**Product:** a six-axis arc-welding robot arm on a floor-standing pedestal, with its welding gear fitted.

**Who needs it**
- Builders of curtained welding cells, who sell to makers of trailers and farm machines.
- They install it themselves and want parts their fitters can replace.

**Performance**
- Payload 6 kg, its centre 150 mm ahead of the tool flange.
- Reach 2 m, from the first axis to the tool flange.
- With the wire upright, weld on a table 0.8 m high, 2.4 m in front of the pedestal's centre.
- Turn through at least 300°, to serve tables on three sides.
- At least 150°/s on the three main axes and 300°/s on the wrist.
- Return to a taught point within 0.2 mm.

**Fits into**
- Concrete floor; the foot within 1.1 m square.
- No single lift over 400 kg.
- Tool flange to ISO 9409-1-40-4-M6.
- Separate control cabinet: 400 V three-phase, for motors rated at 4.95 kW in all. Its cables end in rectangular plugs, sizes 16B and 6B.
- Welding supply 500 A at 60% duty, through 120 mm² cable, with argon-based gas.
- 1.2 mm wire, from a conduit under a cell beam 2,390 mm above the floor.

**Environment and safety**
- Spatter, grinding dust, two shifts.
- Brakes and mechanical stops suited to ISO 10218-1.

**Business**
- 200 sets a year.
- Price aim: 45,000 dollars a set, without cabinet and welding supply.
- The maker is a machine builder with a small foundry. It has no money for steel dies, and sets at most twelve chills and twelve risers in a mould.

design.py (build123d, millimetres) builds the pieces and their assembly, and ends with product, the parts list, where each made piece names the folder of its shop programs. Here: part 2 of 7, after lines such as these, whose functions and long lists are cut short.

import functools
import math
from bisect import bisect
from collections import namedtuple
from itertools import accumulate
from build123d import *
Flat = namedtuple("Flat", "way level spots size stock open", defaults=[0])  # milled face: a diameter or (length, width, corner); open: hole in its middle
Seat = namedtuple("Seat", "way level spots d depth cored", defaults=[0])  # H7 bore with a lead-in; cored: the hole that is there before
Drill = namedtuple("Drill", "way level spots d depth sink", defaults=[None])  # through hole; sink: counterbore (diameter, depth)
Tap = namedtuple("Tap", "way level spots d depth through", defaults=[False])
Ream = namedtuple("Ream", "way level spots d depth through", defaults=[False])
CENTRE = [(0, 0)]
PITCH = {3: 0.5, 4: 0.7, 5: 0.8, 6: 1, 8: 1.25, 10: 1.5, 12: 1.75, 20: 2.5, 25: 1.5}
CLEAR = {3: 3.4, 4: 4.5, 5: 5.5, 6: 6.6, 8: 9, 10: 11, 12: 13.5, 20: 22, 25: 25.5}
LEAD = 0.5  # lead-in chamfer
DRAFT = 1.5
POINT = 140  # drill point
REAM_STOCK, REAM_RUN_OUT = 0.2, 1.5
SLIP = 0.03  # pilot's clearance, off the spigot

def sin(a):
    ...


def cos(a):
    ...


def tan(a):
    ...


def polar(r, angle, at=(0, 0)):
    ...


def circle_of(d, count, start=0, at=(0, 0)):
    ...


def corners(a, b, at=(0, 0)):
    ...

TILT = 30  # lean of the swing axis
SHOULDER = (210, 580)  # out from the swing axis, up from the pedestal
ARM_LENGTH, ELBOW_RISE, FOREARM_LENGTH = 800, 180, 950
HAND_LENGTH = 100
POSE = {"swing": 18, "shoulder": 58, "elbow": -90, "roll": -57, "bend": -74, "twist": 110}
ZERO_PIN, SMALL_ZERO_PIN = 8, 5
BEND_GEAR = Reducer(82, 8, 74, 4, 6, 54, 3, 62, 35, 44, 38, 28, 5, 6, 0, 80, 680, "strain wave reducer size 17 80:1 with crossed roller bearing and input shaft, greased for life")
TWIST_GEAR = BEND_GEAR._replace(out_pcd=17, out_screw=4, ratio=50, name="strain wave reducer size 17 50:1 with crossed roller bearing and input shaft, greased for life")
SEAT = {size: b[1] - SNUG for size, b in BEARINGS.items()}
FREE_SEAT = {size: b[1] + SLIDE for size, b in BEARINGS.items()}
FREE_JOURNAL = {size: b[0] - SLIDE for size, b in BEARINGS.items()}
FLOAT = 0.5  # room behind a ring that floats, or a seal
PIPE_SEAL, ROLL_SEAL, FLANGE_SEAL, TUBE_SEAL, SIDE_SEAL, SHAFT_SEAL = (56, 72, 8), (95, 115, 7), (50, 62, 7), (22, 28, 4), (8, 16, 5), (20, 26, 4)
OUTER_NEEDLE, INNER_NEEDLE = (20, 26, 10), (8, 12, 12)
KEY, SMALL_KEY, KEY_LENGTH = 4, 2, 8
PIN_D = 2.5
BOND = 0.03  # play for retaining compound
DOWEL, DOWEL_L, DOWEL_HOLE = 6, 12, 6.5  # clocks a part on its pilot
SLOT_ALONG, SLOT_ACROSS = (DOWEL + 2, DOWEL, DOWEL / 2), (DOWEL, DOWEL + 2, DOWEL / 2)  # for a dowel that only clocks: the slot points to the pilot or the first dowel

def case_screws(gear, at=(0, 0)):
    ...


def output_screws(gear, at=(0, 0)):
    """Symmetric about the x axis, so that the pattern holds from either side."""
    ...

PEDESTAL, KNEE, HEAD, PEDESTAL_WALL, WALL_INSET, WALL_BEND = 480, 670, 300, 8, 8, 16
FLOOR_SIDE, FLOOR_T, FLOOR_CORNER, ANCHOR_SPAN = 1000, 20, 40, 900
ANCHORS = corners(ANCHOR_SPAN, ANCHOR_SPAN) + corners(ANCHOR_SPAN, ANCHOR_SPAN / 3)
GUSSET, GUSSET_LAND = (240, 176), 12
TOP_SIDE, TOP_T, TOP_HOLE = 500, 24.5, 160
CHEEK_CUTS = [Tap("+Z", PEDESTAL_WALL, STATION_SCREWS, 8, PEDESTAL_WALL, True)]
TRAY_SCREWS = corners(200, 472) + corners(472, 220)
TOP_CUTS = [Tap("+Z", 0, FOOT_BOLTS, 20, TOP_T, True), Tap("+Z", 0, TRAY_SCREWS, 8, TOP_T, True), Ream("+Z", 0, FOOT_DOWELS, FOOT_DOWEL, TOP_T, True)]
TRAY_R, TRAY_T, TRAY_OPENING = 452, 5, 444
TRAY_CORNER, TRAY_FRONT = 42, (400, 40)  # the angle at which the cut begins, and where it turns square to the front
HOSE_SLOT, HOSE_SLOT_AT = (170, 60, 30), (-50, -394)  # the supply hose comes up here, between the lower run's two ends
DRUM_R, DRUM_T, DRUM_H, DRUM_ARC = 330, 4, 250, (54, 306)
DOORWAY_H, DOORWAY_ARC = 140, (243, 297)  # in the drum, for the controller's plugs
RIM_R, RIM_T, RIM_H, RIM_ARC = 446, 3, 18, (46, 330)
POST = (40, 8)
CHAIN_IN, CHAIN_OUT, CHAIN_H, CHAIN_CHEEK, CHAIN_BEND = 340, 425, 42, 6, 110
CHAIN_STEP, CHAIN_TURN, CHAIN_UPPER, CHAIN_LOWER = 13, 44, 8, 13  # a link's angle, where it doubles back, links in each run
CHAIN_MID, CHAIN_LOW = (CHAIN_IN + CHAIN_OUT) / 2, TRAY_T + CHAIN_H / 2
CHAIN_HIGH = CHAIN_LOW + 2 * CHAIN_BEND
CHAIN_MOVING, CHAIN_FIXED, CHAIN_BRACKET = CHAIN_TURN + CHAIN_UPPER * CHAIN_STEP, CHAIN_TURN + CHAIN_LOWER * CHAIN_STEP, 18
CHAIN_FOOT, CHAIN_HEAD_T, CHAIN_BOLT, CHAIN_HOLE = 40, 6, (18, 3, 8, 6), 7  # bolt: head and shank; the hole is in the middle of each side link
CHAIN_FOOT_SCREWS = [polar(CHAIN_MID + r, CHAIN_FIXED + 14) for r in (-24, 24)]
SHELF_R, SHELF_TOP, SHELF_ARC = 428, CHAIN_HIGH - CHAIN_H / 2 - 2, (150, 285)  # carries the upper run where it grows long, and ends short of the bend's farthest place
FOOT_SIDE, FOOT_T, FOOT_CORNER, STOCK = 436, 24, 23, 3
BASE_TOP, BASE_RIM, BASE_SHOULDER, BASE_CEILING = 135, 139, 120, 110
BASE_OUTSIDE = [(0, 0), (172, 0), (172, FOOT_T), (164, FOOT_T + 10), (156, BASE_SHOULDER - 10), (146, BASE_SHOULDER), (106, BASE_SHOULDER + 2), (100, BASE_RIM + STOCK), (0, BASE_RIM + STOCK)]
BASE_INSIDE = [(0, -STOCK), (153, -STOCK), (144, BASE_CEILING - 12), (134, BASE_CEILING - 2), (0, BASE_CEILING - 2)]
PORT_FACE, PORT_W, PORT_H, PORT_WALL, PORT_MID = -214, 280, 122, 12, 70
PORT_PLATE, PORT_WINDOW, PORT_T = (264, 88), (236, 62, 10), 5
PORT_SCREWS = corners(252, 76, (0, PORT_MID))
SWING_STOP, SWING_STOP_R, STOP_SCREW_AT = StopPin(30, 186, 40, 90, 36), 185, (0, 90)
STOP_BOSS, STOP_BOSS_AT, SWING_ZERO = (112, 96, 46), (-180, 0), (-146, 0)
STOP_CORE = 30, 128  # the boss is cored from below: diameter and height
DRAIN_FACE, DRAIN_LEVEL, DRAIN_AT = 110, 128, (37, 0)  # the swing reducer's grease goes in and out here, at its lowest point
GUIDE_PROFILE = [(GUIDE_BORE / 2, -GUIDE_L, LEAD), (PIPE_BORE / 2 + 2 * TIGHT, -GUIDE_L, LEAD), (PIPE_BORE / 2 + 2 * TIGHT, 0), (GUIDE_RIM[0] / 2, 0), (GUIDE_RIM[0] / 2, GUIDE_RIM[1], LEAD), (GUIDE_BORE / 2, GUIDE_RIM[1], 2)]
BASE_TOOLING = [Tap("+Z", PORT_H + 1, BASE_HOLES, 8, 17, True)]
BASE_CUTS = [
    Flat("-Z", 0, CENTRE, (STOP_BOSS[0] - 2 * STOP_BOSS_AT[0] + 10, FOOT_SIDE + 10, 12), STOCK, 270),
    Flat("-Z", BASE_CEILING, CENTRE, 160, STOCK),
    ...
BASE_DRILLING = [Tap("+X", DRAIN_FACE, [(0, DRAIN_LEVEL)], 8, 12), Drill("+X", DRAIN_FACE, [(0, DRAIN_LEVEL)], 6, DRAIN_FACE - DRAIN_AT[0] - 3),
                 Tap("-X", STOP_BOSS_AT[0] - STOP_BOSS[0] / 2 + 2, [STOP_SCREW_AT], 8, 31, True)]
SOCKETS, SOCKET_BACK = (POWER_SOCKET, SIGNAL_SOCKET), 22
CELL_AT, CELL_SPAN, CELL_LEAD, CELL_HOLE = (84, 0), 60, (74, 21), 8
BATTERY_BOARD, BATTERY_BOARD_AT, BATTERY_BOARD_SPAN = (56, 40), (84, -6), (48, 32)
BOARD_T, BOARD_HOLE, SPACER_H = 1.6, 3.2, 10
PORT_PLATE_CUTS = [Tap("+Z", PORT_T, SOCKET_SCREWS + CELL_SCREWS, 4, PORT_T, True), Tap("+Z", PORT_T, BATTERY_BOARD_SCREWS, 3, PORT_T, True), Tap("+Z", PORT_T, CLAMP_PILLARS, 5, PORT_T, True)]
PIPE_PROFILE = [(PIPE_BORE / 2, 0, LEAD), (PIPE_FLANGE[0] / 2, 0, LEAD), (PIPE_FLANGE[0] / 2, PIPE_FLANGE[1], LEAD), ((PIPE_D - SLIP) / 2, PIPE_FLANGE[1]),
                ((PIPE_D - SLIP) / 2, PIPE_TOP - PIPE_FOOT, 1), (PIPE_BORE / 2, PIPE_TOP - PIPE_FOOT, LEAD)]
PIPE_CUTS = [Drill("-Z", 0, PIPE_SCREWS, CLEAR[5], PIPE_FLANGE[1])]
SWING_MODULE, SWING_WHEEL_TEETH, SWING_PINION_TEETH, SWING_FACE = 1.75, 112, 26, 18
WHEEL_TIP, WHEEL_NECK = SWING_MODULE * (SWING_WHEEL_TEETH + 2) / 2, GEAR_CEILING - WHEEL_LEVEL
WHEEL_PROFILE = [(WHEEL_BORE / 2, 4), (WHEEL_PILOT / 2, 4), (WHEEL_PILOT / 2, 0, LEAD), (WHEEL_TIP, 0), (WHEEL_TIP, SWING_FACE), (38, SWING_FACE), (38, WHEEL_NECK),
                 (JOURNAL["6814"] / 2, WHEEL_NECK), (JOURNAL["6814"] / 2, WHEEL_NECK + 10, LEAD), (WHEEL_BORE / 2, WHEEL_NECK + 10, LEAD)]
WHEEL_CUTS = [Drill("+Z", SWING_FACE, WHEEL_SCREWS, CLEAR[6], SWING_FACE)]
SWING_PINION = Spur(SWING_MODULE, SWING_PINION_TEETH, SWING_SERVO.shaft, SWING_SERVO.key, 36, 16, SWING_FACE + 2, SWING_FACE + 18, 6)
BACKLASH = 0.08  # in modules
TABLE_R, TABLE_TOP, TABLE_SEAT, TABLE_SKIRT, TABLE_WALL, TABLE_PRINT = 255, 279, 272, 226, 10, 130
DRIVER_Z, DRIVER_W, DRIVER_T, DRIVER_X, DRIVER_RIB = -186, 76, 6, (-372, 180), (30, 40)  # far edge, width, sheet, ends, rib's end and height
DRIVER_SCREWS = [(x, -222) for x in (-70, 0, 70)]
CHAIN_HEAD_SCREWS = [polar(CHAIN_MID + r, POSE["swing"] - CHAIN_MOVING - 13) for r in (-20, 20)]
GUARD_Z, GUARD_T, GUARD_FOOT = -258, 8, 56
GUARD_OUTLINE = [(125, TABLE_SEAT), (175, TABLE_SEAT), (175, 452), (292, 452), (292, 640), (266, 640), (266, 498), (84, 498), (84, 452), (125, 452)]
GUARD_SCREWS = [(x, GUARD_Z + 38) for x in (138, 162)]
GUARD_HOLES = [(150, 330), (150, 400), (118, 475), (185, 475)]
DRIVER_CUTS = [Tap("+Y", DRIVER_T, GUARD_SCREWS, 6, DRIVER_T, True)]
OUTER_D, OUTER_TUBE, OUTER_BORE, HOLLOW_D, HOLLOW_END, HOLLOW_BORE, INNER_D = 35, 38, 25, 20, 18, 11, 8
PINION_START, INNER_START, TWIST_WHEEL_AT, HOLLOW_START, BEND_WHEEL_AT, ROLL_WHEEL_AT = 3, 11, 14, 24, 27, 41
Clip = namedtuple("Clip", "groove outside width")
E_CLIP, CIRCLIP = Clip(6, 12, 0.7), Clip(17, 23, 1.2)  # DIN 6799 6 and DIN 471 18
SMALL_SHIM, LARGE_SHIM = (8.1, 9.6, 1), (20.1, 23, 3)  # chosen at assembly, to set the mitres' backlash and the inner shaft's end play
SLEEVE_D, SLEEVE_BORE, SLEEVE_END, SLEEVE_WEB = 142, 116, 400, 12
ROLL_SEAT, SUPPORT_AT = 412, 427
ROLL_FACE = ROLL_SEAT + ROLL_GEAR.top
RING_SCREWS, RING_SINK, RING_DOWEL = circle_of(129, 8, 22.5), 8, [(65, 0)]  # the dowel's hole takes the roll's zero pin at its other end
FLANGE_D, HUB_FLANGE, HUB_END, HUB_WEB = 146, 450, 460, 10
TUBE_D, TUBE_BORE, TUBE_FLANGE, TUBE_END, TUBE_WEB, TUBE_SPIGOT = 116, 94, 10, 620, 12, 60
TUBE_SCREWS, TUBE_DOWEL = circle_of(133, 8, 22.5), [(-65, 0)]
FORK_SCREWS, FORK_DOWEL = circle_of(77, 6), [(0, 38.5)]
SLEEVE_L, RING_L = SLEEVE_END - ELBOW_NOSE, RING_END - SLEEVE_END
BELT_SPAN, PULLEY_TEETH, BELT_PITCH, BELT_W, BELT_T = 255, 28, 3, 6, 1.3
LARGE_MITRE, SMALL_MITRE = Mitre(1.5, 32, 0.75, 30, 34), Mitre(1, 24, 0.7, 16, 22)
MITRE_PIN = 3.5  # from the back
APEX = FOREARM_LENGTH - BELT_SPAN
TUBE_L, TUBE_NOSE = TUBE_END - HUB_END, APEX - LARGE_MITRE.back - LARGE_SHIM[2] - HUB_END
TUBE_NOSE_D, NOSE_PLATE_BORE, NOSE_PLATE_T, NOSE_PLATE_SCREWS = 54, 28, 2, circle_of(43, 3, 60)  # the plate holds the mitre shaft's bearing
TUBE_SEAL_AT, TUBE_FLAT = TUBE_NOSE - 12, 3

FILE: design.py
TUBE_PROFILE = [(TUBE_BORE / 2, 0, LEAD), (FLANGE_D / 2, 0, LEAD), (FLANGE_D / 2, TUBE_FLANGE, 1), (TUBE_D / 2, TUBE_FLANGE), (TUBE_D / 2, TUBE_L, 1), ((TUBE_SPIGOT - SLIP) / 2, TUBE_L),
                ((TUBE_SPIGOT - SLIP) / 2, TUBE_L + 12), (TUBE_NOSE_D / 2, TUBE_L + 18), (TUBE_NOSE_D / 2, TUBE_NOSE, LEAD), (FREE_SEAT["6804"] / 2, TUBE_NOSE, LEAD), (FREE_SEAT["6804"] / 2, TUBE_NOSE - 7),
                (TUBE_SEAL[1] / 2, TUBE_NOSE - 7, 0.3), (TUBE_SEAL[1] / 2, TUBE_SEAL_AT), (12.5, TUBE_SEAL_AT), (12.5, TUBE_L - TUBE_WEB), (TUBE_BORE / 2, TUBE_L - TUBE_WEB)]
TUBE_CUTS = [Drill("-Z", 0, TUBE_SCREWS + RING_DOWEL, CLEAR[6], TUBE_FLANGE), Flat("-Z", DOWEL_HOLE, TUBE_DOWEL, SLOT_ALONG, DOWEL_HOLE), Drill("+Z", TUBE_L, FORK_SCREWS, CLEAR[6], TUBE_WEB),
             Ream("+Z", TUBE_L, FORK_DOWEL, DOWEL, DOWEL_HOLE), Tap("+Z", TUBE_NOSE, NOSE_PLATE_SCREWS, 4, 8),
             *(Flat(s + axis, int(s + "1") * (TUBE_D / 2 - TUBE_FLAT), [(0, TUBE_L / 2 + TUBE_FLANGE / 2)], (48, TUBE_L - 40, 11), TUBE_FLAT) for axis in "XY" for s in "+-")]
# The bend shaft is made in two, so that a needle bearing can sit in its middle: it carries the inner shaft, which then whirls at about 6600 rpm and runs to 4330.
MITRE_START, SPIGOT_L, SPIGOT_FIT, MITRE_SHAFT_D = ROLL_FACE + HUB_WEB, 20, 0.04, TUBE_SEAL[0]
OUTER_L, HOLLOW_L, INNER_L = ROLL_SEAT - 23 - ROLL_WHEEL_AT, MITRE_START + SPIGOT_L - HOLLOW_START, APEX - 10 - INNER_START
MITRE_L = APEX - SMALL_MITRE.back - SMALL_SHIM[2] - MITRE_START
NEEDLE_AT, SHAFT_SEAL_AT = SPIGOT_L + FLOAT, OUTER_NEEDLE[2] + FLOAT  # in the mitre shaft, beyond the spigot's press; in the outer shaft, where the seal closes the gear room
OUTER_KEYS, HOLLOW_KEY, MITRE_KEY, INNER_KEY = (5, OUTER_L - 9), BEND_WHEEL_AT + 5.5 - HOLLOW_START, MITRE_L - 6.5, TWIST_WHEEL_AT + 4.5 - INNER_START
HOLLOW_GROOVE, INNER_GROOVE = (CIRCLIP, BEND_WHEEL_AT - HOLLOW_START), (E_CLIP, TWIST_WHEEL_AT - INNER_START)  # the clip, and the face that it holds
OUTER_CUTS, HOLLOW_CUTS, MITRE_CUTS, INNER_CUTS = ([Flat("+X", (d - key) / 2, [(0, z) for z in zs], (key, KEY_LENGTH, key / 2), key / 2)] for d, key, zs in (
    (OUTER_D, KEY, OUTER_KEYS), (HOLLOW_END, KEY, [HOLLOW_KEY]), (HOLLOW_D, KEY, [MITRE_KEY]), (INNER_D, SMALL_KEY, [INNER_KEY])))
INNER_PIN_HOLE = [Drill("+X", INNER_D / 2, [(0, APEX - SMALL_MITRE.back + MITRE_PIN - INNER_START)], PIN_D, INNER_D + 0.2)]
FORK_REAR, FORK_R, FORK_WAIST, FORK_FACE, FORK_GAP, FORK_CROTCH = TUBE_END - FOREARM_LENGTH, 54, 47, 55, 46, -140
FORK_STOCK = 2  # on each side face, as cast
SIDE_SCREWS = [(x, y) for x in (-198, -128, -58) for y in (-36, 36)]
CARTRIDGE_D, CARTRIDGE_SPIGOT, CARTRIDGE_PCD, CARTRIDGE_NOSE = 76, 54, 65, 36
CARTRIDGE_SEAT = FORK_FACE + BEND_GEAR.flange
PULLEY_AT = CARTRIDGE_SEAT + BEND_GEAR.rear
PULLEY_PIN, BELT_AT, SIDE_SHAFT_END = 3.75, 8, PULLEY_AT + 15
MITRE_AT, BEND_ZERO = (-BELT_SPAN, 0), [polar(46, 45)]
ZERO_PLUG = (6.5, 3, 5.7, 8)  # head and shank, across and long: it shuts the bend's mastering hole, which leads out of the twist belt's room
SIDE_SEAL_AT = CARTRIDGE_NOSE + 7
# The mitres dip in semi-fluid grease, which lip seals keep in the fork; the wrist body's small room is packed. Each has a plug to fill and one to vent.
FORK_PLUGS, BODY_PLUGS = ([Tap(way, s * level, [at], 8, depth, True) for way, s in (("+Y", 1), ("-Y", -1))] for level, at, depth in ((FORK_R, MITRE_AT, 17), (43, (8, -6), 26)))
IDLER_AT, IDLER_THROW, IDLER_FOOT, IDLER_LEVEL = (-160, 5), 15, (42, 4), PULLEY_AT + BELT_AT - FORK_FACE  # the post swings about its screw to tension the belt
IDLER_SCREW = (IDLER_AT[0] + IDLER_THROW, IDLER_AT[1])
IDLER_PROFILE = [(0, 0), (IDLER_FOOT[0] / 2, 0, LEAD), (IDLER_FOOT[0] / 2, IDLER_FOOT[1], LEAD), (5.5, IDLER_FOOT[1]), (5.5, IDLER_LEVEL), ((INNER_D - BOND) / 2, IDLER_LEVEL),
                 ((INNER_D - BOND) / 2, IDLER_LEVEL + BELT_W, 0.3), (0, IDLER_LEVEL + BELT_W)]
IDLER_CUTS = [Drill("+Z", IDLER_FOOT[1], [(IDLER_THROW, 0)], CLEAR[5], IDLER_FOOT[1])]
FORK_CUTS = [
    *(Flat(way, s * FORK_FACE, [(-BELT_SPAN / 2, 0)], (BELT_SPAN + 2 * FORK_R + 4, 2 * FORK_R + 16, 11), 4) for way, s in (("+Z", 1), ("-Z", -1))),
    Seat("+Z", FORK_FACE, CENTRE, BEND_GEAR.body, 12),
    Seat("+Z", FORK_FACE, [MITRE_AT], CARTRIDGE_SPIGOT, 20),
    Tap("+Z", FORK_FACE, case_screws(BEND_GEAR) + circle_of(CARTRIDGE_PCD, 4, 45, MITRE_AT), 4, 15, True),
    Tap("+Z", FORK_FACE, [*SIDE_SCREWS, IDLER_SCREW], 5, 14),
    Seat("-Z", -FORK_FACE, CENTRE, CARTRIDGE_SPIGOT, 12),
    Seat("-Z", -FORK_FACE, [MITRE_AT], CARTRIDGE_SPIGOT, 20),
    Tap("-Z", -FORK_FACE, circle_of(CARTRIDGE_PCD, 4, 45) + circle_of(CARTRIDGE_PCD, 4, 45, MITRE_AT), 4, 15, True),
    Tap("-Z", -FORK_FACE, [*SIDE_SCREWS, (IDLER_SCREW[0], -IDLER_SCREW[1])], 5, 14),
    Flat("-X", FORK_REAR, CENTRE, TUBE_D + 12, 5, 46),
    Seat("-X", FORK_REAR, CENTRE, TUBE_SPIGOT, 28, TUBE_SPIGOT - 2 * STOCK),
    Tap("-X", FORK_REAR, [(b, a) for a, b in FORK_SCREWS], 6, 15),
    Ream("-X", FORK_REAR, [(b, a) for a, b in FORK_DOWEL], DOWEL, DOWEL_HOLE),
    Ream("-Z", -FORK_FACE, BEND_ZERO, SMALL_ZERO_PIN, FORK_FACE - FORK_GAP, True),
]
SIDE_H, SIDE_WALL, SIDE_SINK, SIDE_PARTING = 33, 4, 24, -1.8
SIDE_ENDS = dict(start=(FORK_R, "z"), end=(FORK_R, "z"))
SIDE_COVER = [(x, -w, w, -SIDE_H - 2, SIDE_H, 6, -2) for x, w in ((-BELT_SPAN - FORK_R, FORK_R), (-245, FORK_R), (-128, FORK_WAIST), (-10, FORK_R), (FORK_R, FORK_R))]
SIDE_COVER_CUTS = [Flat("-Z", 0, [(-BELT_SPAN / 2, 0)], (BELT_SPAN + 2 * FORK_R + 10, 2 * FORK_R + 10, 11), 2), Flat("+Z", SIDE_SINK, SIDE_SCREWS, 11, SIDE_H - SIDE_SINK),
                   Drill("+Z", SIDE_SINK, SIDE_SCREWS, CLEAR[5], SIDE_SINK)]
BODY_HALF, BODY_FRONT = 43, 42
BEND_FACE = CARTRIDGE_SEAT - BEND_GEAR.top
BODY_FLOOR = BEND_FACE - 6
END_PLAY = 0.1  # of a side shaft between its two bearings
CARTRIDGE_PROFILE = [(FREE_SEAT["698"] / 2, CARTRIDGE_NOSE, 0.3), (FREE_JOURNAL["6807"] / 2, CARTRIDGE_NOSE, LEAD), (FREE_JOURNAL["6807"] / 2, BODY_HALF), (19, BODY_HALF), (19, FORK_GAP), ((CARTRIDGE_SPIGOT - SLIP) / 2, FORK_GAP, LEAD),
                     ((CARTRIDGE_SPIGOT - SLIP) / 2, FORK_FACE), (CARTRIDGE_D / 2, FORK_FACE, LEAD), (CARTRIDGE_D / 2, CARTRIDGE_SEAT, LEAD), (15, CARTRIDGE_SEAT), (15, PULLEY_AT, LEAD),
                     (FREE_SEAT["698"] / 2, PULLEY_AT, 0.3), (FREE_SEAT["698"] / 2, PULLEY_AT - 6 - END_PLAY), (7, PULLEY_AT - 6 - END_PLAY), (7, SIDE_SEAL_AT + SIDE_SEAL[2]), (SIDE_SEAL[1] / 2, SIDE_SEAL_AT + SIDE_SEAL[2]),
                     (SIDE_SEAL[1] / 2, CARTRIDGE_NOSE + 6, 0.3), (FREE_SEAT["698"] / 2, CARTRIDGE_NOSE + 6)]
CARTRIDGE_CUTS = [Drill("+Z", CARTRIDGE_SEAT, circle_of(CARTRIDGE_PCD, 4, 45), CLEAR[4], BEND_GEAR.flange)]
BODY_CUTS = [
    Flat("+Z", BEND_FACE + 2, CENTRE, BEND_GEAR.body + 2, BODY_HALF - BEND_FACE - 2),
    Seat("+Z", BEND_FACE + 2, CENTRE, BEND_GEAR.out, 2),
    Drill("+Z", BEND_FACE, output_screws(BEND_GEAR), CLEAR[5], 6),
    Flat("-Z", BODY_FLOOR, CENTRE, 43, BODY_HALF + BODY_FLOOR),
    Seat("-Z", -BODY_HALF, CENTRE, SEAT["6807"], 7, 43),
    Ream("-Z", -BODY_HALF, BEND_ZERO, SMALL_ZERO_PIN, 5),
    Flat("+X", 13, CENTRE, 29, BODY_FRONT - 13),
    Seat("+X", BODY_FRONT, CENTRE, TWIST_GEAR.spigot, TWIST_GEAR.rear + 0.5, 29),
    Tap("+X", BODY_FRONT, case_screws(TWIST_GEAR), 4, 11),
]
NOSE_L, NOSE_SINK = 38, 5
NOSE_PROFILE = [(TWIST_GEAR.body / 2, 0, LEAD), (BODY_HALF, 0, LEAD), (BODY_HALF, NOSE_L, 1), (TWIST_GEAR.body / 2, NOSE_L, LEAD)]
NOSE_CUTS = [Drill("+Z", NOSE_L, case_screws(TWIST_GEAR), CLEAR[4], NOSE_L, (8, NOSE_SINK)), Ream("+Z", NOSE_L, [polar(TWIST_GEAR.pcd / 2, 90)], SMALL_ZERO_PIN, 8)]
# ISO 9409-1-40-4-M6 tool flange
TOOL_D, TOOL_PCD, TOOL_BORE, TOOL_BORE_DEPTH, TOOL_PIN = 50, 40, 25, 10, [(20, 0)]
TOOL_SCREWS = circle_of(TOOL_PCD, 4, 45)
TOOL_L = HAND_LENGTH - BODY_FRONT - TWIST_GEAR.top
TOOL_PROFILE = [(0, -TOOL_L), (TWIST_GEAR.out / 2, -TOOL_L), (TWIST_GEAR.out / 2, -TOOL_L - 2, LEAD), (TOOL_D / 2, -TOOL_L - 2, LEAD), (TOOL_D / 2, 0, 1), (TOOL_BORE / 2, 0, LEAD),
                (TOOL_BORE / 2, -TOOL_BORE_DEPTH), (0, -TOOL_BORE_DEPTH)]
TOOL_CUTS = [Tap("+Z", 0, TOOL_SCREWS, 6, 12), Ream("+Z", 0, TOOL_PIN, 6, 7), Drill("+Z", -TOOL_BORE_DEPTH, output_screws(TWIST_GEAR), CLEAR[4], TOOL_L - TOOL_BORE_DEPTH)]

# ---------------------------------------------------------------- torch: z out of the tool flange
INSULATOR_D, INSULATOR_T, SENSOR_SCREWS, SENSOR_DOWEL = 76, 16, circle_of(64, 4), [(-20, 0)]
INSULATOR_PROFILE = [(0, -5), ((TOOL_BORE - SLIP) / 2, -5, LEAD), ((TOOL_BORE - SLIP) / 2, 0), (INSULATOR_D / 2, 0, LEAD), (INSULATOR_D / 2, INSULATOR_T, LEAD), (10, INSULATOR_T, LEAD), (10, INSULATOR_T - 4), (0, INSULATOR_T - 4)]
INSULATOR_CUTS = [Drill("+Z", INSULATOR_T, TOOL_SCREWS, CLEAR[6], INSULATOR_T, (13, 9)), Tap("+Z", INSULATOR_T, SENSOR_SCREWS, 5, INSULATOR_T, True), Ream("-Z", 0, TOOL_PIN, 6, 7),
                  Ream("+Z", INSULATOR_T, SENSOR_DOWEL, DOWEL, DOWEL_HOLE)]
SENSOR_BODY, SENSOR_L, SENSOR_SINK, HOLDER_SCREWS, HOLDER_DOWELS = 44, 62, 6, corners(22, 22), circle_of(32, 2, 90)
NECK_ANGLE, TORCH_AT, TORCH_D, TORCH_BORE, TORCH_ENDS = 22.5, (150, 130), 36, 8, (-95, 50)
HOLDER_W, HOLDER_T, CLAMP_L, CLAMP_EAR, CLAMP_SLIT = 50, 14, 30, 42, 2
NECK_D, NECK_BORE, NECK_R, NECK_SOCKET, NECK_STRAIGHTS = 16, 11, 60, 25, (105, 45)
TORCH_PIN, TORCH_PIN_AT = 5, (-24, 0)  # clocks the torch body in its holder
NECK_PIN, NECK_PIN_L, NECK_PIN_AT, NECK_SLIT = 3, 6, 12, 1.5  # the pin clocks the neck; a slit clamp grips it all round and passes the current
NECK_SCREW_AT, NECK_SCREW_SEAT, BOOT_WALL = (12.5, TORCH_ENDS[1] - 16), 4, 2.5
WIRE_D, LINER_D, STICK_OUT = 1.2, 3.5, 15
TIP_HOLDER_L, TIP_L, TIP_THREAD, NOZZLE_L, COLLAR_T, BUSH_L, BUSH_RIM, BUSH_SKIRT = 32, 26, 8, 55, 3, 14, 2, 9
NOZZLE_THREAD = (16, COLLAR_T + 2)  # M16 x 1, from and to
STUB_D, STUB_THREAD, NECK_THREAD = 12, (-12, -2), 14  # M12 x 1, into the neck
STUB_RELIEF = Clip(10.5, STUB_D + 1, -STUB_THREAD[1]), 0  # lets the collar seat on the neck
GAS_BORE = 6.8  # the tip's tapping size, right through: the gas flows round the liner
TIP_HOLDER_PROFILE = [(GAS_BORE / 2, STUB_THREAD[0]), (STUB_D / 2, STUB_THREAD[0], LEAD), (STUB_D / 2, 0), (NECK_D / 2 + 1, 0), (NECK_D / 2 + 1, COLLAR_T), (NECK_D / 2, COLLAR_T), (NECK_D / 2, NOZZLE_THREAD[0]),
                      (7, NOZZLE_THREAD[0] + 1), (7, TIP_HOLDER_L, LEAD), (GAS_BORE / 2, TIP_HOLDER_L)]
TIP_HOLDER_FLATS = [Flat("+Z", TIP_HOLDER_L - 6, [(s * 9, 0) for s in (-1, 1)], (6, 16, 3), 6)]  # for a spanner of 12
TIP_HOLDER_CUTS = [Tap("+Z", TIP_HOLDER_L, CENTRE, TIP_THREAD, TIP_THREAD + 1), *(Drill(way, 7, [(0, 21)], 3, 14) for way in ("+X", "+Y"))]
NOZZLE_PROFILE = [(10, 0, LEAD), (12, 0, LEAD), (12, 33), (8.5, NOZZLE_L), (7, NOZZLE_L), (10, 31)]

# ---------------------------------------------------------------- wire feeder, on the elbow
BOX_X, BOX_Y, BOX_Z, BOX_T, HOOD_T, HOOD_BEND = (100, 428), (332, 526), (-130, 64), 3, 2, 8
CLINCH_HOLE = 5.4  # for M4 clinch nuts
BOX_LIPS, HOOD_LAP = (BOX_Y[0] + 32, BOX_Y[0] + 72), 24  # near and far; the hood's far side is shorter, to clear the brake's ram
BOX_MID = (sum(BOX_X) / 2, sum(BOX_Z) / 2)
DECK_T, DECK_X, DECK_W, SHIM_T, SADDLE_T = 6, (36, 448), 170, 15, 4
DECK_LEVEL = BOX_Y[0] - SHIM_T - DECK_T
TONGUE_X, TONGUE_W, TONGUE_END, TRUNK_CLAMP = 320, 64, 205, (60, 26, 24)  # the trunk is clamped on the side of the elbow that the lower arm never sweeps
TRUNK_CLAMP_AT = (TONGUE_X, TONGUE_END - 16)
TRUNK_CLAMP_SCREWS = circle_of(44, 2, 0, TRUNK_CLAMP_AT)
SADDLE_W, SADDLE_SPAN, SADDLE_WING, FRONT_SADDLE_W = 76, 92, 30, 40
FRONT_SADDLE_AT = SLEEVE_END + RING_L / 2
WING_Z = SADDLE_SPAN / 2 + 20
CLIP_SCREW, CLIP_LEAD, CLIP_W, CLIP_T = (FRONT_SADDLE_AT - 8, 282), (-14, 4), 10, 1  # a clip on the front saddle holds the sensor's lead, below and outside its screw
FRONT_SADDLE_CUTS = [Tap("-Z", -(SADDLE_SPAN + SADDLE_T) / 2, [CLIP_SCREW], 4, SADDLE_T, True)]
DECK_SCREWS = [(x, s * WING_Z) for x in (56, 88, FRONT_SADDLE_AT + 12) for s in (-1, 1)]
WIRE_AT = (456, -30)
DRIVE_X = 270
ROLL_TEETH, FEED_TEETH, ROLL_SPAN, ROLL_W, FEED_FACE, ROLL_PIN, DRIVE_FOOT = 40, 50, 60, 14, 8, 24, 5  # gears of module 1
FEED_ROLLS = corners(ROLL_SPAN, ROLL_TEETH, (DRIVE_X, WIRE_AT[0]))
FEED_MOTOR_AT = (DRIVE_X, WIRE_AT[0] - ROLL_TEETH / 2 - math.sqrt((ROLL_TEETH + FEED_TEETH) ** 2 - ROLL_SPAN ** 2) / 2)
FEED_MOTOR_PCD, DRIVE_PLATE, DRIVE_PLATE_T = 66, WIRE_AT[1] + ROLL_W / 2 + FEED_FACE + 1, 10
DRIVE_SCREWS = corners(140, 60, (DRIVE_X, 0))
ARM_PIVOT, ARM_SPRING, PRESSURE_ARM, ROD_D, KNOB = 7, 58, 18, 5, (16, 12)  # pivots and springs, from the drive's middle
PRESSURE_SPRING, SPRING_FREE = (1.4, 11, 20), 28  # wire, outside, fitted length: 60 N on the arm, 130 N on the wire
UPPER_ROLL_Y, SPRING_RODS = WIRE_AT[0] + ROLL_TEETH / 2, circle_of(2 * ARM_SPRING, 2, 0, (DRIVE_X, DRIVE_PLATE + DRIVE_PLATE_T / 2))
KNOB_LEVEL = UPPER_ROLL_Y + PRESSURE_ARM / 2 + PRESSURE_SPRING[2]
SHIM_SIZE, SHIM_SCREWS = (250, 120), corners(220, 90, (BOX_MID[0], 0))
NEAR_HOOD_SCREWS, FAR_HOOD_SCREWS = ([(BOX_MID[0] + x, lip - 10) for x in (-130, 0, 130)] for lip in BOX_LIPS)
HOOD_WINDOW, HOOD_WINDOW_AT, PANE_T = (84, 90), (276, -30), 3
END_SEAL_W, END_SEAL_T = 15, BOX_T + 4  # sponge, as squeezed between the box's ends and its lips
REAR_FITTINGS = {"wire": WIRE_AT, "current": (486, 26), "gas": (410, -80), "control": (372, -30)}
FRONT_FITTINGS = {"torch": WIRE_AT, "sensor": (390, -30)}
FEEDER_BOARD, FEEDER_BOARD_AT, FEEDER_BOARD_SPAN = (80, 50), (330, -88), (72, 42)
FEEDER_BOARD_SCREWS = corners(*FEEDER_BOARD_SPAN, FEEDER_BOARD_AT)
FEEDER_PLUGS = {"control": (-26, 0), "valve": (0, 16), "motor": (4, -16), "sensor": (28, 0)}
MAST_PATH, MAST_W, MAST_T, MAST_EYE, EYE_BORE = [(-225, 300), (-70, 300), (-10, DECK_LEVEL + DECK_T), (74, DECK_LEVEL + DECK_T)], 84, 6, (-182, 0), 60
MAST_SCREWS = [(56, z) for z in (-24, 24)]
DECK_CUTS = [Tap("+Y", DECK_T, MAST_SCREWS, 6, DECK_T, True), Tap("+Y", DECK_T, TRUNK_CLAMP_SCREWS, 5, DECK_T, True)]
SHIM_CUTS = [Tap("+Y", SHIM_T, DRIVE_SCREWS + SHIM_SCREWS, 6, SHIM_T, True)]
BOX_CUTS = [Tap("+Y", BOX_Y[0] + BOX_T, FEEDER_BOARD_SCREWS, 3, BOX_T, True)]
# The wire's conduit is clamped in a hanger on the cord of a spring balancer, and goes on in a bight to a coupling; these two are fixed under the cell's beam
CELL_BEAM, BALANCER_DROP, BEAM_FOOT, WIRE_COUPLING_L = 2390, 90, (40, 70, 6), 66
HANGER_AT, BALANCER_AT, WIRE_COUPLING_AT = (-110, -200, 2160), (165, -200, CELL_BEAM - BALANCER_DROP), (-10, -700, CELL_BEAM)
CONDUIT_D, HANGER_RING, CORD_D, BALANCER_MOUTH = 13, (36, 0, 27), 2, 66  # the mouth stands this far out from the drum's axis

# ---------------------------------------------------------------- frames of the links, as the robot stands
ALONG = Rot(0, 90, 0)  # z along the link
UPRIGHT = Rot(90, 0, 0)  # y up
ON_BASE = Pos(-PEDESTAL / 2, 0, KNEE) * Rot(0, -TILT, 0) * Pos(PEDESTAL / 2, 0, HEAD) * Rot(0, 0, 180)
ON_TABLE = ON_BASE * Rot(0, 0, POSE["swing"])
ON_TURRET = ON_TABLE * UPRIGHT
ON_ARM = ON_TURRET * Pos(*SHOULDER) * Rot(0, 0, POSE["shoulder"])
ON_ELBOW = ON_ARM * Pos(ARM_LENGTH, 0) * Rot(0, 0, POSE["elbow"])
ON_SPINE = ON_ELBOW * Pos(0, ELBOW_RISE) * ALONG
ON_TUBE = ON_SPINE * Rot(0, 0, POSE["roll"])
ON_FORK = ON_ELBOW * Pos(FOREARM_LENGTH, ELBOW_RISE) * Rot(POSE["roll"], 0, 0)
ON_WRIST = ON_FORK * Rot(0, 0, POSE["bend"])
ON_NOSE = ON_WRIST * ALONG * Rot(0, 0, 90)
ON_FLANGE = ON_NOSE * Pos(0, 0, HAND_LENGTH) * Rot(0, 0, POSE["twist"])
ON_TORCH = ON_FLANGE * Pos(TORCH_AT[0], 0, TORCH_AT[1]) * Rot(0, -NECK_ANGLE, 0)
NECK_END = Pos(-NECK_R, 0, NECK_STRAIGHTS[0]) * Rot(0, -NECK_ANGLE, 0) * Pos(NECK_R, 0, NECK_STRAIGHTS[1])
ON_TIP = ON_TORCH * Pos(0, 0, TORCH_ENDS[1] - NECK_SOCKET) * NECK_END
ON_PORT = ON_BASE * Pos(0, PORT_FACE, PORT_MID) * UPRIGHT
FLIP = Rot(180, 0, 0)

# ---------------------------------------------------------------- modelling
FROM_BASE, FROM_TOP = (Align.CENTER, Align.CENTER, Align.MIN), (Align.CENTER, Align.CENTER, Align.MAX)
WAYS = {sign + axis: Vector(*(s * (axis == a) for a in "XYZ")) for sign, s in (("+", 1), ("-", -1)) for axis in "XYZ"}


def point(way, level, spot):
    return Vector(*spot[:"XYZ".index(way[1])], level, *spot["XYZ".index(way[1]):])


def plane(way, level, spot=(0, 0)):
    return Plane(point(way, level, spot), x_dir=(0, 1, 0) if way[1] == "X" else (1, 0, 0), z_dir=WAYS[way])


def places(way, level, spots):
    return [plane(way, level, spot).location for spot in spots]


def chamfered(profile):
    """The points of a profile; a third number on a point is its chamfer."""
    out = []
    for before, p, after in zip(profile[-1:] + profile[:-1], profile, profile[1:] + profile[:1]):
        out += [tuple(a + (b - a) * p[2] / math.dist(p[:2], q[:2]) for a, b in zip(p[:2], q[:2])) for q in (before, after)] if len(p) > 2 else [p]
    return out


def turned(profile):
    """The solid of a profile (radius, z)."""
    with BuildPart() as piece:
        with BuildSketch(Plane.XZ):
            Polygon(*chamfered(profile), align=None)
        revolve(axis=Axis.Z)
    return piece.part


def put(shape, way, level, spots=CENTRE, mode=Mode.ADD):
    add([shape.moved(at) for at in places(way, level, spots)], mode=mode)


def boss(way, level, spots, d, height, mode=Mode.ADD):
    with Locations(*places(way, level, spots)):
        Cylinder(d / 2, height, align=FROM_BASE, mode=mode)


def bore(way, level, spots, d, depth):
    with Locations(*places(way, level, spots)):
        Cylinder(d / 2, depth, align=FROM_TOP, mode=Mode.SUBTRACT)


def cast_boss(way, level, spots, d, height, mode=Mode.ADD):
    """A drafted boss, d across at its end."""
    with Locations(*places(way, level, spots)):
        Cone(d / 2 + height * tan(DRAFT), d / 2, height, align=FROM_BASE, mode=mode)


def pad(way, level, spots, size, height, taper=0, mode=Mode.ADD, turn=0):
    """A rectangle (length, width, corner radius), extruded."""
    for spot in spots:
        with BuildSketch(plane(way, level, spot)) as outline:
            if 2 * size[2] == min(size[:2]):
                SlotOverall(max(size[:2]), min(size[:2]), rotation=90 * (size[1] > size[0]) + turn)
            else:
                RectangleRounded(*size, rotation=turn)
        extrude(outline.sketch, height, taper=taper, mode=mode)


def block(xs, ys, zs, mode=Mode.ADD):
    with Locations((sum(xs) / 2, sum(ys) / 2, sum(zs) / 2)):
        Box(xs[1] - xs[0], ys[1] - ys[0], zs[1] - zs[0], mode=mode)


def drafted(xs, ys, half):
    """A block whose sides lean in from the parting, z = 0."""
    with BuildPart() as piece:
        with BuildSketch(), Locations((sum(xs) / 2, sum(ys) / 2)):
            Rectangle(xs[1] - xs[0], ys[1] - ys[0])
        extrude(amount=half, both=True, taper=1.1)
    return piece.part


def blind_end(d, depth):
    return [(d / 2, -depth), (0, -depth - d / 2 / tan(POINT / 2))]


def cutter(f):
    """What a feature takes away, below and above z = 0."""
    if isinstance(f, Flat):
        with BuildPart() as room:
            (pad if isinstance(f.size, tuple) else boss)("+Z", 0, CENTRE, f.size, f.stock + 0.5)
        return room.part
    r = f.d / 2
    if isinstance(f, Seat):
        wall = [(r + LEAD + 0.2, 0.2), (r, -LEAD), (r, -f.depth), (0, -f.depth)]
    elif isinstance(f, Drill) and f.sink:
        wall = [(f.sink[0] / 2, 0.2), (f.sink[0] / 2, -f.sink[1]), (r, -f.sink[1]), (r, -f.depth), (0, -f.depth)]
    elif isinstance(f, Drill) or f.through:
        wall = [(r, 0.2), (r, -f.depth), (0, -f.depth)]
    else:
        core, beyond = (f.d - PITCH[f.d], 3 * PITCH[f.d]) if isinstance(f, Tap) else (f.d - REAM_STOCK, REAM_RUN_OUT)
        wall = [(r, 0.2), (r, -f.depth), (core / 2, -f.depth), *blind_end(core, f.depth + beyond)]
    return turned([(0, 0.2), *wall])


def machine(features):
    """Cuts a list of machined features from the piece that is being built."""
    if features:
        add([tool.moved(at) for f in features for tool in [cutter(f)] for at in places(f.way, f.level, f.spots)], mode=Mode.SUBTRACT, clean=False)


def folded(at, path, t, radius, span):
    """Sheet of thickness t along a centre line in the plane, bent at an inner radius, from span[0] to span[1] across."""
    with BuildPart() as piece:
        with BuildSketch(at.offset(span[0])):
            with BuildLine():
                FilletPolyline(*path, radius=radius + t / 2)
            trace(line_width=t)
        extrude(amount=span[1] - span[0], dir=at.z_dir)
    return piece.part


def rolled(r, t, height, arc):
    with BuildPart() as piece:
        with BuildSketch(Plane.XZ.rotated((0, 0, arc[0]))), Locations((r - t / 2, height / 2)):
            Rectangle(t, height)
        revolve(axis=Axis.Z, revolution_arc=arc[1] - arc[0])
    return piece.part

def section(x, y0, y1, z0, z1, n, mid, slope):
    """The outline across X at x: y0 to y1 wide at height mid, z0 to z1 high; n: 2 is an ellipse, 6 nearly square. Both halves lean in by slope."""
    y, half, edges, count = (y0 + y1) / 2, (y1 - y0) / 2, [], 16
    for high in (z1 - mid, z0 - mid):
        lean = min(slope * abs(high), 0.6 * half)
        turns = [k * math.pi / 400 for k in range(401)]
        rise = [abs(math.sin(t)) ** (2 / n) if 0 < k < 400 else 0 for k, t in enumerate(turns)]
        fine = [Vector(x, y + (half - lean * r) * math.copysign(abs(math.cos(t)) ** (2 / n), math.cos(t)), mid + high * r) for t, r in zip(turns, rise)]
        run = [0, *accumulate((b - a).length for a, b in zip(fine, fine[1:]))]
        spots = [(bisect(run, s := run[-1] * k / count) - 1, s) for k in range(1, count)]
        points = [fine[0], *(fine[i] + (fine[i + 1] - fine[i]) * ((s - run[i]) / (run[i + 1] - run[i])) for i, s in spots), fine[-1]]
        ways = [Vector(0, -lean, way * high).normalized() * (run[-1] / count) for way in (1, -1)]
        edges.append(Edge.make_spline(points, ways, parameters=list(range(count + 1)), scale=False))
    return Wire(edges)


def barrel(row, depth):
    """Rows that close an end as a barrel about z, which narrows at its tip for draft."""
    x, y0, y1, z0, z1, n, mid = row
    y, out = (y0 + y1) / 2, []
    for f in (0.12, 0.2, 0.3, 0.4, 0.5, 0.6, 0.7, 0.8, 0.87, 0.93, 0.97, 0.99, 1):
        g = 1 - (1 - f) ** 4 * 1.3
        out.append((x + depth * (1 - math.sqrt(1 - f * f)), y + (y0 - y) * f, y + (y1 - y) * f, mid + (z0 - mid) * g, mid + (z1 - mid) * g, n, mid))
    return out


def even(rows):
    """Rows at even steps, on curves that pass through the given ones and never overshoot them."""
    steps = [math.hypot(b[0] - a[0], max(abs(v - u) for u, v in zip(a[1:5], b[1:5]))) for a, b in zip(rows, rows[1:])]
    rates = [[(v - u) / h for u, v in zip(a, b)] for a, b, h in zip(rows, rows[1:], steps)]
    slopes = [rates[0], *([2 * p * q / (p + q) if p * q > 0 else 0 for p, q in zip(a, b)] for a, b in zip(rates, rates[1:])), rates[-1]]
    out, count = [], min(max(round(sum(steps) / 15), 12), 48)
    for i in range(count):
        s, k = i * sum(steps) / (count - 1), 0
        while k < len(steps) - 1 and s > steps[k]:
            s, k = s - steps[k], k + 1
        t, h = s / steps[k], steps[k]
        out.append([(1 + 2 * t) * (1 - t) ** 2 * a + t * (1 - t) ** 2 * h * p + t * t * (3 - 2 * t) * b + t * t * (t - 1) * h * q for a, b, p, q in zip(rows[k], rows[k + 1], slopes[k], slopes[k + 1])])
    return out


def body(rows, wall=0, start=None, end=None, at=Plane.XY):
    """A smooth solid along X through rows (x, y0, y1, z0, z1, n, mid), drafted from mid; with wall, the room inside it. start, end: (depth, "z") closes that end as a barrel."""
    if wall:
        near = [(rows[max(k - 1, 0)], rows[min(k + 1, len(rows) - 1)]) for k in range(len(rows))]
        rows = [(r[0], *(r[i] + wall * math.hypot(1, (b[i] - a[i]) / (b[0] - a[0])) * (1 if i % 2 else -1) for i in range(1, 5)), *r[5:]) for r, (a, b) in zip(rows, near)]
    if start:
        rows = barrel((rows[0][0] + wall, *rows[0][1:]), start[0] - wall) + rows[1:]
    if end:
        rows = rows[:-1] + barrel((rows[-1][0] - wall, *rows[-1][1:]), wall - end[0])[::-1]
    rows = even(rows)
    near = [(rows[max(k - 1, 0)], rows[min(k + 1, len(rows) - 1)]) for k in range(len(rows))]
    steep = [min(math.hypot(1, max(abs(b[1] - a[1]), abs(b[2] - a[2])) / (b[0] - a[0])), 4) for a, b in near]
    return Solid.make_loft([at * section(*r, tan(DRAFT) * s) for r, s in zip(rows, steep)])


def involute_teeth(module, teeth):
    """The outline of a spur gear with a tooth on +x."""
    pitch = module * teeth / 2
    base, root, tip = pitch * cos(20), pitch - 1.25 * module, pitch + module

    def half(r):
        roll = math.acos(min(base / r, 1))
        return math.degrees((math.pi / 2 - BACKLASH) / teeth + tan(20) - math.radians(20) - math.tan(roll) + roll)

    radii, edges = (root, (root + tip) / 2, tip), []
    for k in range(teeth):
        a = k * 360 / teeth
        up, down = [polar(r, a - half(r)) for r in radii], [polar(r, a + half(r)) for r in radii[::-1]]
        edges += [Edge.make_three_point_arc(*up), Edge.make_line(up[-1], down[0]), Edge.make_three_point_arc(*down), Edge.make_line(down[-1], polar(root, a + 360 / teeth - half(root)))]
    return Face(Wire(edges))


def keyway_top(d, key):
    return d / 2 + key / 2 + 0.1


def keyway(d, key, zs):
    block((0, keyway_top(d, key)), (-key / 2, key / 2), zs, Mode.SUBTRACT)


def turned_piece(profile, features=()):
    with BuildPart() as piece:
        add(turned(profile))
        machine(features)
    return piece.part


# ---------------------------------------------------------------- pedestal
def pedestal_line(inset):
    """The pedestal's outline at a distance from its front: foot, knee, head."""
    x, knee = inset - PEDESTAL / 2, KNEE + inset * tan(TILT / 2)
    return [(x, FLOOR_T), (x, knee), polar(HEAD - TOP_T + inset * tan(TILT / 2), 90 + TILT, (x, knee))]


def make_floor_plate():
    with BuildPart() as plate:
        pad("+Z", 0, CENTRE, (FLOOR_SIDE, FLOOR_SIDE, FLOOR_CORNER), FLOOR_T)
        bore("+Z", FLOOR_T, ANCHORS, CLEAR[20], FLOOR_T)  # for M20 floor anchors
    return plate.part


def make_cheek():
    with BuildPart() as cheek:
        with BuildSketch():
            Polygon(*pedestal_line(PEDESTAL), *pedestal_line(0)[::-1], align=None)
        extrude(amount=PEDESTAL_WALL)
        machine(CHEEK_CUTS)
    return cheek.part


def pedestal_wall(inset):
    half = PEDESTAL / 2 - PEDESTAL_WALL
    return folded(Plane.XY, pedestal_line(inset), PEDESTAL_WALL, WALL_BEND, (-half, half))


def make_front_wall():
    return pedestal_wall(WALL_INSET + PEDESTAL_WALL / 2)


def make_back_wall():
    return pedestal_wall(PEDESTAL - WALL_INSET - PEDESTAL_WALL / 2)


def make_gusset():
    with BuildPart() as gusset:
        with BuildSketch():
            Polygon(*chamfered([(0, 0, GUSSET_LAND), (GUSSET[0], 0), (GUSSET[0], GUSSET_LAND), (GUSSET_LAND, GUSSET[1]), (0, GUSSET[1])]), align=None)
        extrude(amount=PEDESTAL_WALL / 2, both=True)
    return gusset.part


def make_top_plate():
    with BuildPart() as plate:
        pad("-Z", 0, CENTRE, (TOP_SIDE, TOP_SIDE, 12), TOP_T)
        bore("+Z", 0, CENTRE, TOP_HOLE, TOP_T)
        machine(TOP_CUTS)
    return plate.part


# ---------------------------------------------------------------- chain guide
def make_chain_tray():
    with BuildPart() as tray:
        with BuildSketch():
            Circle(TRAY_R)
            Polygon(*(polar(r, TRAY_CORNER) for r in (2 * TRAY_R, TRAY_R)), TRAY_FRONT, (TRAY_FRONT[0], -TRAY_R), (2 * TRAY_R, -TRAY_R), align=None, mode=Mode.SUBTRACT)
            RectangleRounded(TRAY_OPENING, TRAY_OPENING, FOOT_CORNER, mode=Mode.SUBTRACT)
        extrude(amount=TRAY_T)
        pad("+Z", 0, [STOP_BOSS_AT], (STOP_BOSS[0] + 8, STOP_BOSS[1] + 8, STOP_BOSS[2] + 4), TRAY_T, mode=Mode.SUBTRACT)
        pad("+Z", 0, [HOSE_SLOT_AT], HOSE_SLOT, TRAY_T, mode=Mode.SUBTRACT)
        bore("+Z", TRAY_T, TRAY_SCREWS, CLEAR[8], TRAY_T)
        bore("+Z", TRAY_T, CHAIN_FOOT_SCREWS, CLEAR[6], TRAY_T)
    return tray.part


def make_guide_drum():
    with BuildPart() as drum:
        add(rolled(DRUM_R, DRUM_T, DRUM_H, DRUM_ARC))
        add(rolled(DRUM_R + 1, DRUM_T + 2, DOORWAY_H, DOORWAY_ARC), mode=Mode.SUBTRACT)
    return drum.part


def make_tray_rim():
    return rolled(RIM_R, RIM_T, RIM_H, RIM_ARC)


def make_chain_shelf():
    return rolled(SHELF_R, SHELF_R - DRUM_R, TRAY_T, SHELF_ARC)


def make_drum_post():
    with BuildPart() as post:
        Box(*POST, DRUM_H, align=FROM_BASE)
    return post.part


def chain_pins():
    """Angle and height of each pin, from the moving end to the fixed one."""
    upper = [(CHAIN_MOVING - k * CHAIN_STEP, CHAIN_HIGH) for k in range(CHAIN_UPPER + 1)]
    bend = [(CHAIN_TURN - math.degrees(CHAIN_BEND * sin(a) / CHAIN_MID), CHAIN_LOW + CHAIN_BEND * (1 + cos(a))) for a in (45, 90, 135)]
    return upper + bend + [(CHAIN_TURN + k * CHAIN_STEP, CHAIN_LOW) for k in range(CHAIN_LOWER + 1)]


CHAIN_BOLTS = [Rot(0, 0, a) * Pos(CHAIN_OUT + 1, 0, z) * ALONG for a, z in chain_pins()]


def chain_bracket(pin, low, high, inset=-1):
    return rolled(CHAIN_OUT - inset, CHAIN_OUT - CHAIN_IN - 2 * inset, high - low, (pin + 2, pin + CHAIN_BRACKET)).moved(Pos(0, 0, low))


def make_energy_chain():
    pins, radii, links = chain_pins(), (CHAIN_IN + CHAIN_CHEEK / 2, CHAIN_OUT - CHAIN_CHEEK / 2), []
    for k, ((a, za), (b, zb)) in enumerate(zip(pins, pins[1:])):
        ends = [(Vector(*polar(r, a), za), Vector(*polar(r, b), zb)) for r in radii]
        out = Vector(*polar(1, (a + b) / 2))
        for p, q in ends:
            with BuildPart() as cheek:
                with BuildSketch(Plane((p + q) / 2, x_dir=q - p, z_dir=out)):
                    SlotCenterToCenter((q - p).length, CHAIN_H - (3, 0.4)[k % 2])  # inner and outer links in turn
                    Circle(CHAIN_HOLE / 2, mode=Mode.SUBTRACT)
                extrude(amount=CHAIN_CHEEK / 2 - (0.5, 0)[k % 2], both=True)
            links.append(cheek.part)
        for side in (-1, 1):
            rims = [[p + (q - p) * along + out.cross(q - p).normalized() * side * up for along, up in ((0.1, 14), (0.9, 14), (0.9, 18), (0.1, 18))] for p, q in ends]
            links.append(Solid.make_loft([Wire.make_polygon(rim) for rim in rims], ruled=True))
    with BuildPart() as chain:
        add(links)
        with Locations(*(Rot(0, 0, a) * Pos(r, 0, z) * ALONG for a, z in pins for r in radii)):
            Cylinder(10, CHAIN_CHEEK + 2)
        with Locations(*CHAIN_BOLTS):
            Cylinder(CHAIN_BOLT[2] / 2, CHAIN_BOLT[3], align=FROM_TOP, mode=Mode.SUBTRACT)
        add(chain_bracket(CHAIN_MOVING, CHAIN_HIGH - CHAIN_H / 2 - 1, TABLE_SEAT - CHAIN_HEAD_T))
        add(chain_bracket(CHAIN_FIXED, TRAY_T, TRAY_T + CHAIN_FOOT))
        bore("+Z", TRAY_T + CHAIN_FOOT, CHAIN_FOOT_SCREWS, CLEAR[6], CHAIN_FOOT)
    return chain.part


def make_chain_head():
    """The steel plate at the chain's moving end."""
    with BuildPart() as head:
        add(chain_bracket(CHAIN_MOVING, TABLE_SEAT - CHAIN_HEAD_T, TABLE_SEAT, 11))
        bore("+Z", TABLE_SEAT, CHAIN_HEAD_ON_BASE, 6, CHAIN_HEAD_T)
    return head.part


def make_chain_bolt():
    head, high, shank, length = CHAIN_BOLT
    return turned([(0, -length), (shank / 2, -length, LEAD), (shank / 2, 0), (head / 2, 0), (head / 2, high, 1.5), (0, high)])


CHAIN_HEAD_ON_BASE = [polar(math.hypot(x, z), POSE["swing"] - math.degrees(math.atan2(z, x))) for x, z in CHAIN_HEAD_SCREWS]


def make_chain_driver():
    far, near = DRIVER_Z - DRIVER_T / 2, DRIVER_Z - DRIVER_W
    with BuildPart() as driver:
        add(folded(Plane.YZ, [(DRIVER_T / 2, near), (DRIVER_T / 2, far), (DRIVER_RIB[1], far)], DRIVER_T, DRIVER_T + 2, DRIVER_X))
        block((DRIVER_RIB[0], DRIVER_X[1]), (0, DRIVER_RIB[1]), (DRIVER_Z - 2 * DRIVER_T - 2, DRIVER_Z), Mode.SUBTRACT)
        bore("+Y", DRIVER_T, DRIVER_SCREWS, CLEAR[8], DRIVER_T)
        bore("+Y", DRIVER_T, CHAIN_HEAD_SCREWS, CLEAR[6], DRIVER_T)
        machine(DRIVER_CUTS)
    return driver.part


def make_motor_guard():
    foot, mid = TABLE_SEAT + DRIVER_T + GUARD_T / 2, GUARD_Z + GUARD_T / 2
    with BuildPart() as guard:
        add(folded(Plane.YZ, [(foot, GUARD_Z + GUARD_FOOT), (foot, mid), (GUARD_OUTLINE[4][1], mid)], GUARD_T, 1.5 * GUARD_T, (0, 300)))
        with BuildSketch(Plane.XY.offset(GUARD_Z - 1)) as outline:
            Polygon(*GUARD_OUTLINE, align=None)
            fillet(outline.vertices().filter_by_position(Axis.Y, 400, 700), 5)
            with Locations(*GUARD_HOLES):
                Circle(6, mode=Mode.SUBTRACT)
        extrude(amount=GUARD_FOOT + 2, mode=Mode.INTERSECT)
        bore("+Y", foot + GUARD_T / 2, GUARD_SCREWS, CLEAR[6], GUARD_T)
    return guard.part


# ---------------------------------------------------------------- base
@functools.cache
def base_skin():
    with BuildPart() as skin:
        pad("+Z", -STOCK, CENTRE, (FOOT_SIDE, FOOT_SIDE, FOOT_CORNER), FOOT_T + STOCK + 2, DRAFT)
        add(turned(BASE_OUTSIDE))
        pad("+Z", -STOCK, [(0, PORT_FACE + 85)], (PORT_W, 180, 12), PORT_H + STOCK + 1, DRAFT)
        pad("+Z", -STOCK, [STOP_BOSS_AT], STOP_BOSS, BASE_RIM + 2 * STOCK, DRAFT)
        pad("+Z", BASE_SHOULDER, [(DRAIN_FACE - 15, 0)], (30, 26, 5), BASE_RIM - BASE_SHOULDER - 2, DRAFT)
    return skin.part


@functools.cache
def base_room():
    with BuildPart() as room:
        add(turned(BASE_INSIDE))
        pad("+Z", -STOCK, [(0, PORT_FACE + PORT_WALL + 78)], (PORT_W - 34, 160, 10), BASE_CEILING - 1, DRAFT)
    return room.part


def make_base():
    with BuildPart() as base:
        add(base_skin())
        add(base_room(), mode=Mode.SUBTRACT)
        bore("+Z", STOP_CORE[1], [(-SWING_STOP_R, 0)], STOP_CORE[0], STOP_CORE[1] + STOCK)
        machine(BASE_TOOLING + BASE_CUTS + BASE_DRILLING)
    return base.part


def make_connector_plate():
    with BuildPart() as plate:
        pad("+Z", 0, CENTRE, (*PORT_PLATE, 5), PORT_T)
        for s in SOCKETS:
            pad("+Z", 0, [s.at], (*s.hole, 3), PORT_T, mode=Mode.SUBTRACT)
        bore("+Z", PORT_T, [(x, z - PORT_MID) for x, z in PORT_SCREWS], CLEAR[5], PORT_T)
        bore("+Z", PORT_T, [CELL_LEAD], CELL_HOLE, PORT_T)
        machine(PORT_PLATE_CUTS)
    return plate.part


def circuit_board(size, span):
    with BuildPart() as board:
        Box(*size, BOARD_T, align=FROM_BASE)
        bore("+Z", BOARD_T, corners(*span), BOARD_HOLE, BOARD_T)
    return board.part


def make_battery_board():
    return circuit_board(BATTERY_BOARD, BATTERY_BOARD_SPAN)


def make_cable_pipe():
    return turned_piece(PIPE_PROFILE, PIPE_CUTS)


def make_pipe_guide():
    return turned_piece(GUIDE_PROFILE)


def make_swing_wheel():
    with BuildPart() as wheel:
        add(turned(WHEEL_PROFILE))
        extrude(involute_teeth(SWING_MODULE, SWING_WHEEL_TEETH), WHEEL_NECK + 10, dir=(0, 0, 1), mode=Mode.INTERSECT)
        machine(WHEEL_CUTS)
    return wheel.part


def spur_profile(g):
    """The turned blank of a spur gear."""
    tip, end = g.module * (g.teeth + 2) / 2, g.start + g.face
    nose = [(g.hub / 2, g.length - 1), (g.land / 2, g.length - 1), (g.land / 2, g.length)] if g.land else [(g.hub / 2, g.length)]
    return [(g.bore / 2, 0, 0.3), *([(g.hub / 2, 0), (g.hub / 2, g.start)] if g.start else []), (tip, g.start), (tip, end),
            *([(g.hub / 2, end), *nose] if end < g.length else []), (g.bore / 2, g.length, 0.3)]


def spur_cuts(g):
    """The set screw's hole, opposite the keyway."""
    return [Tap("-X", -g.hub / 2, [(0, g.start / 2)], g.screw, (g.hub - g.bore) / 2 + 1, True)] if g.screw else []


def spur_gear(g):
    with BuildPart() as gear:
        add(turned(spur_profile(g)))
        extrude(involute_teeth(g.module, g.teeth), g.length, dir=(0, 0, 1), mode=Mode.INTERSECT)
        keyway(g.bore, g.key, (0, g.length))
        machine(spur_cuts(g))
    return gear.part


def make_swing_pinion():
    return spur_gear(SWING_PINION)


# ---------------------------------------------------------------- turret
UP_THE_NECK = Plane((0, 0, 0), x_dir=(0, 1, 0), z_dir=(0, 0, -1))
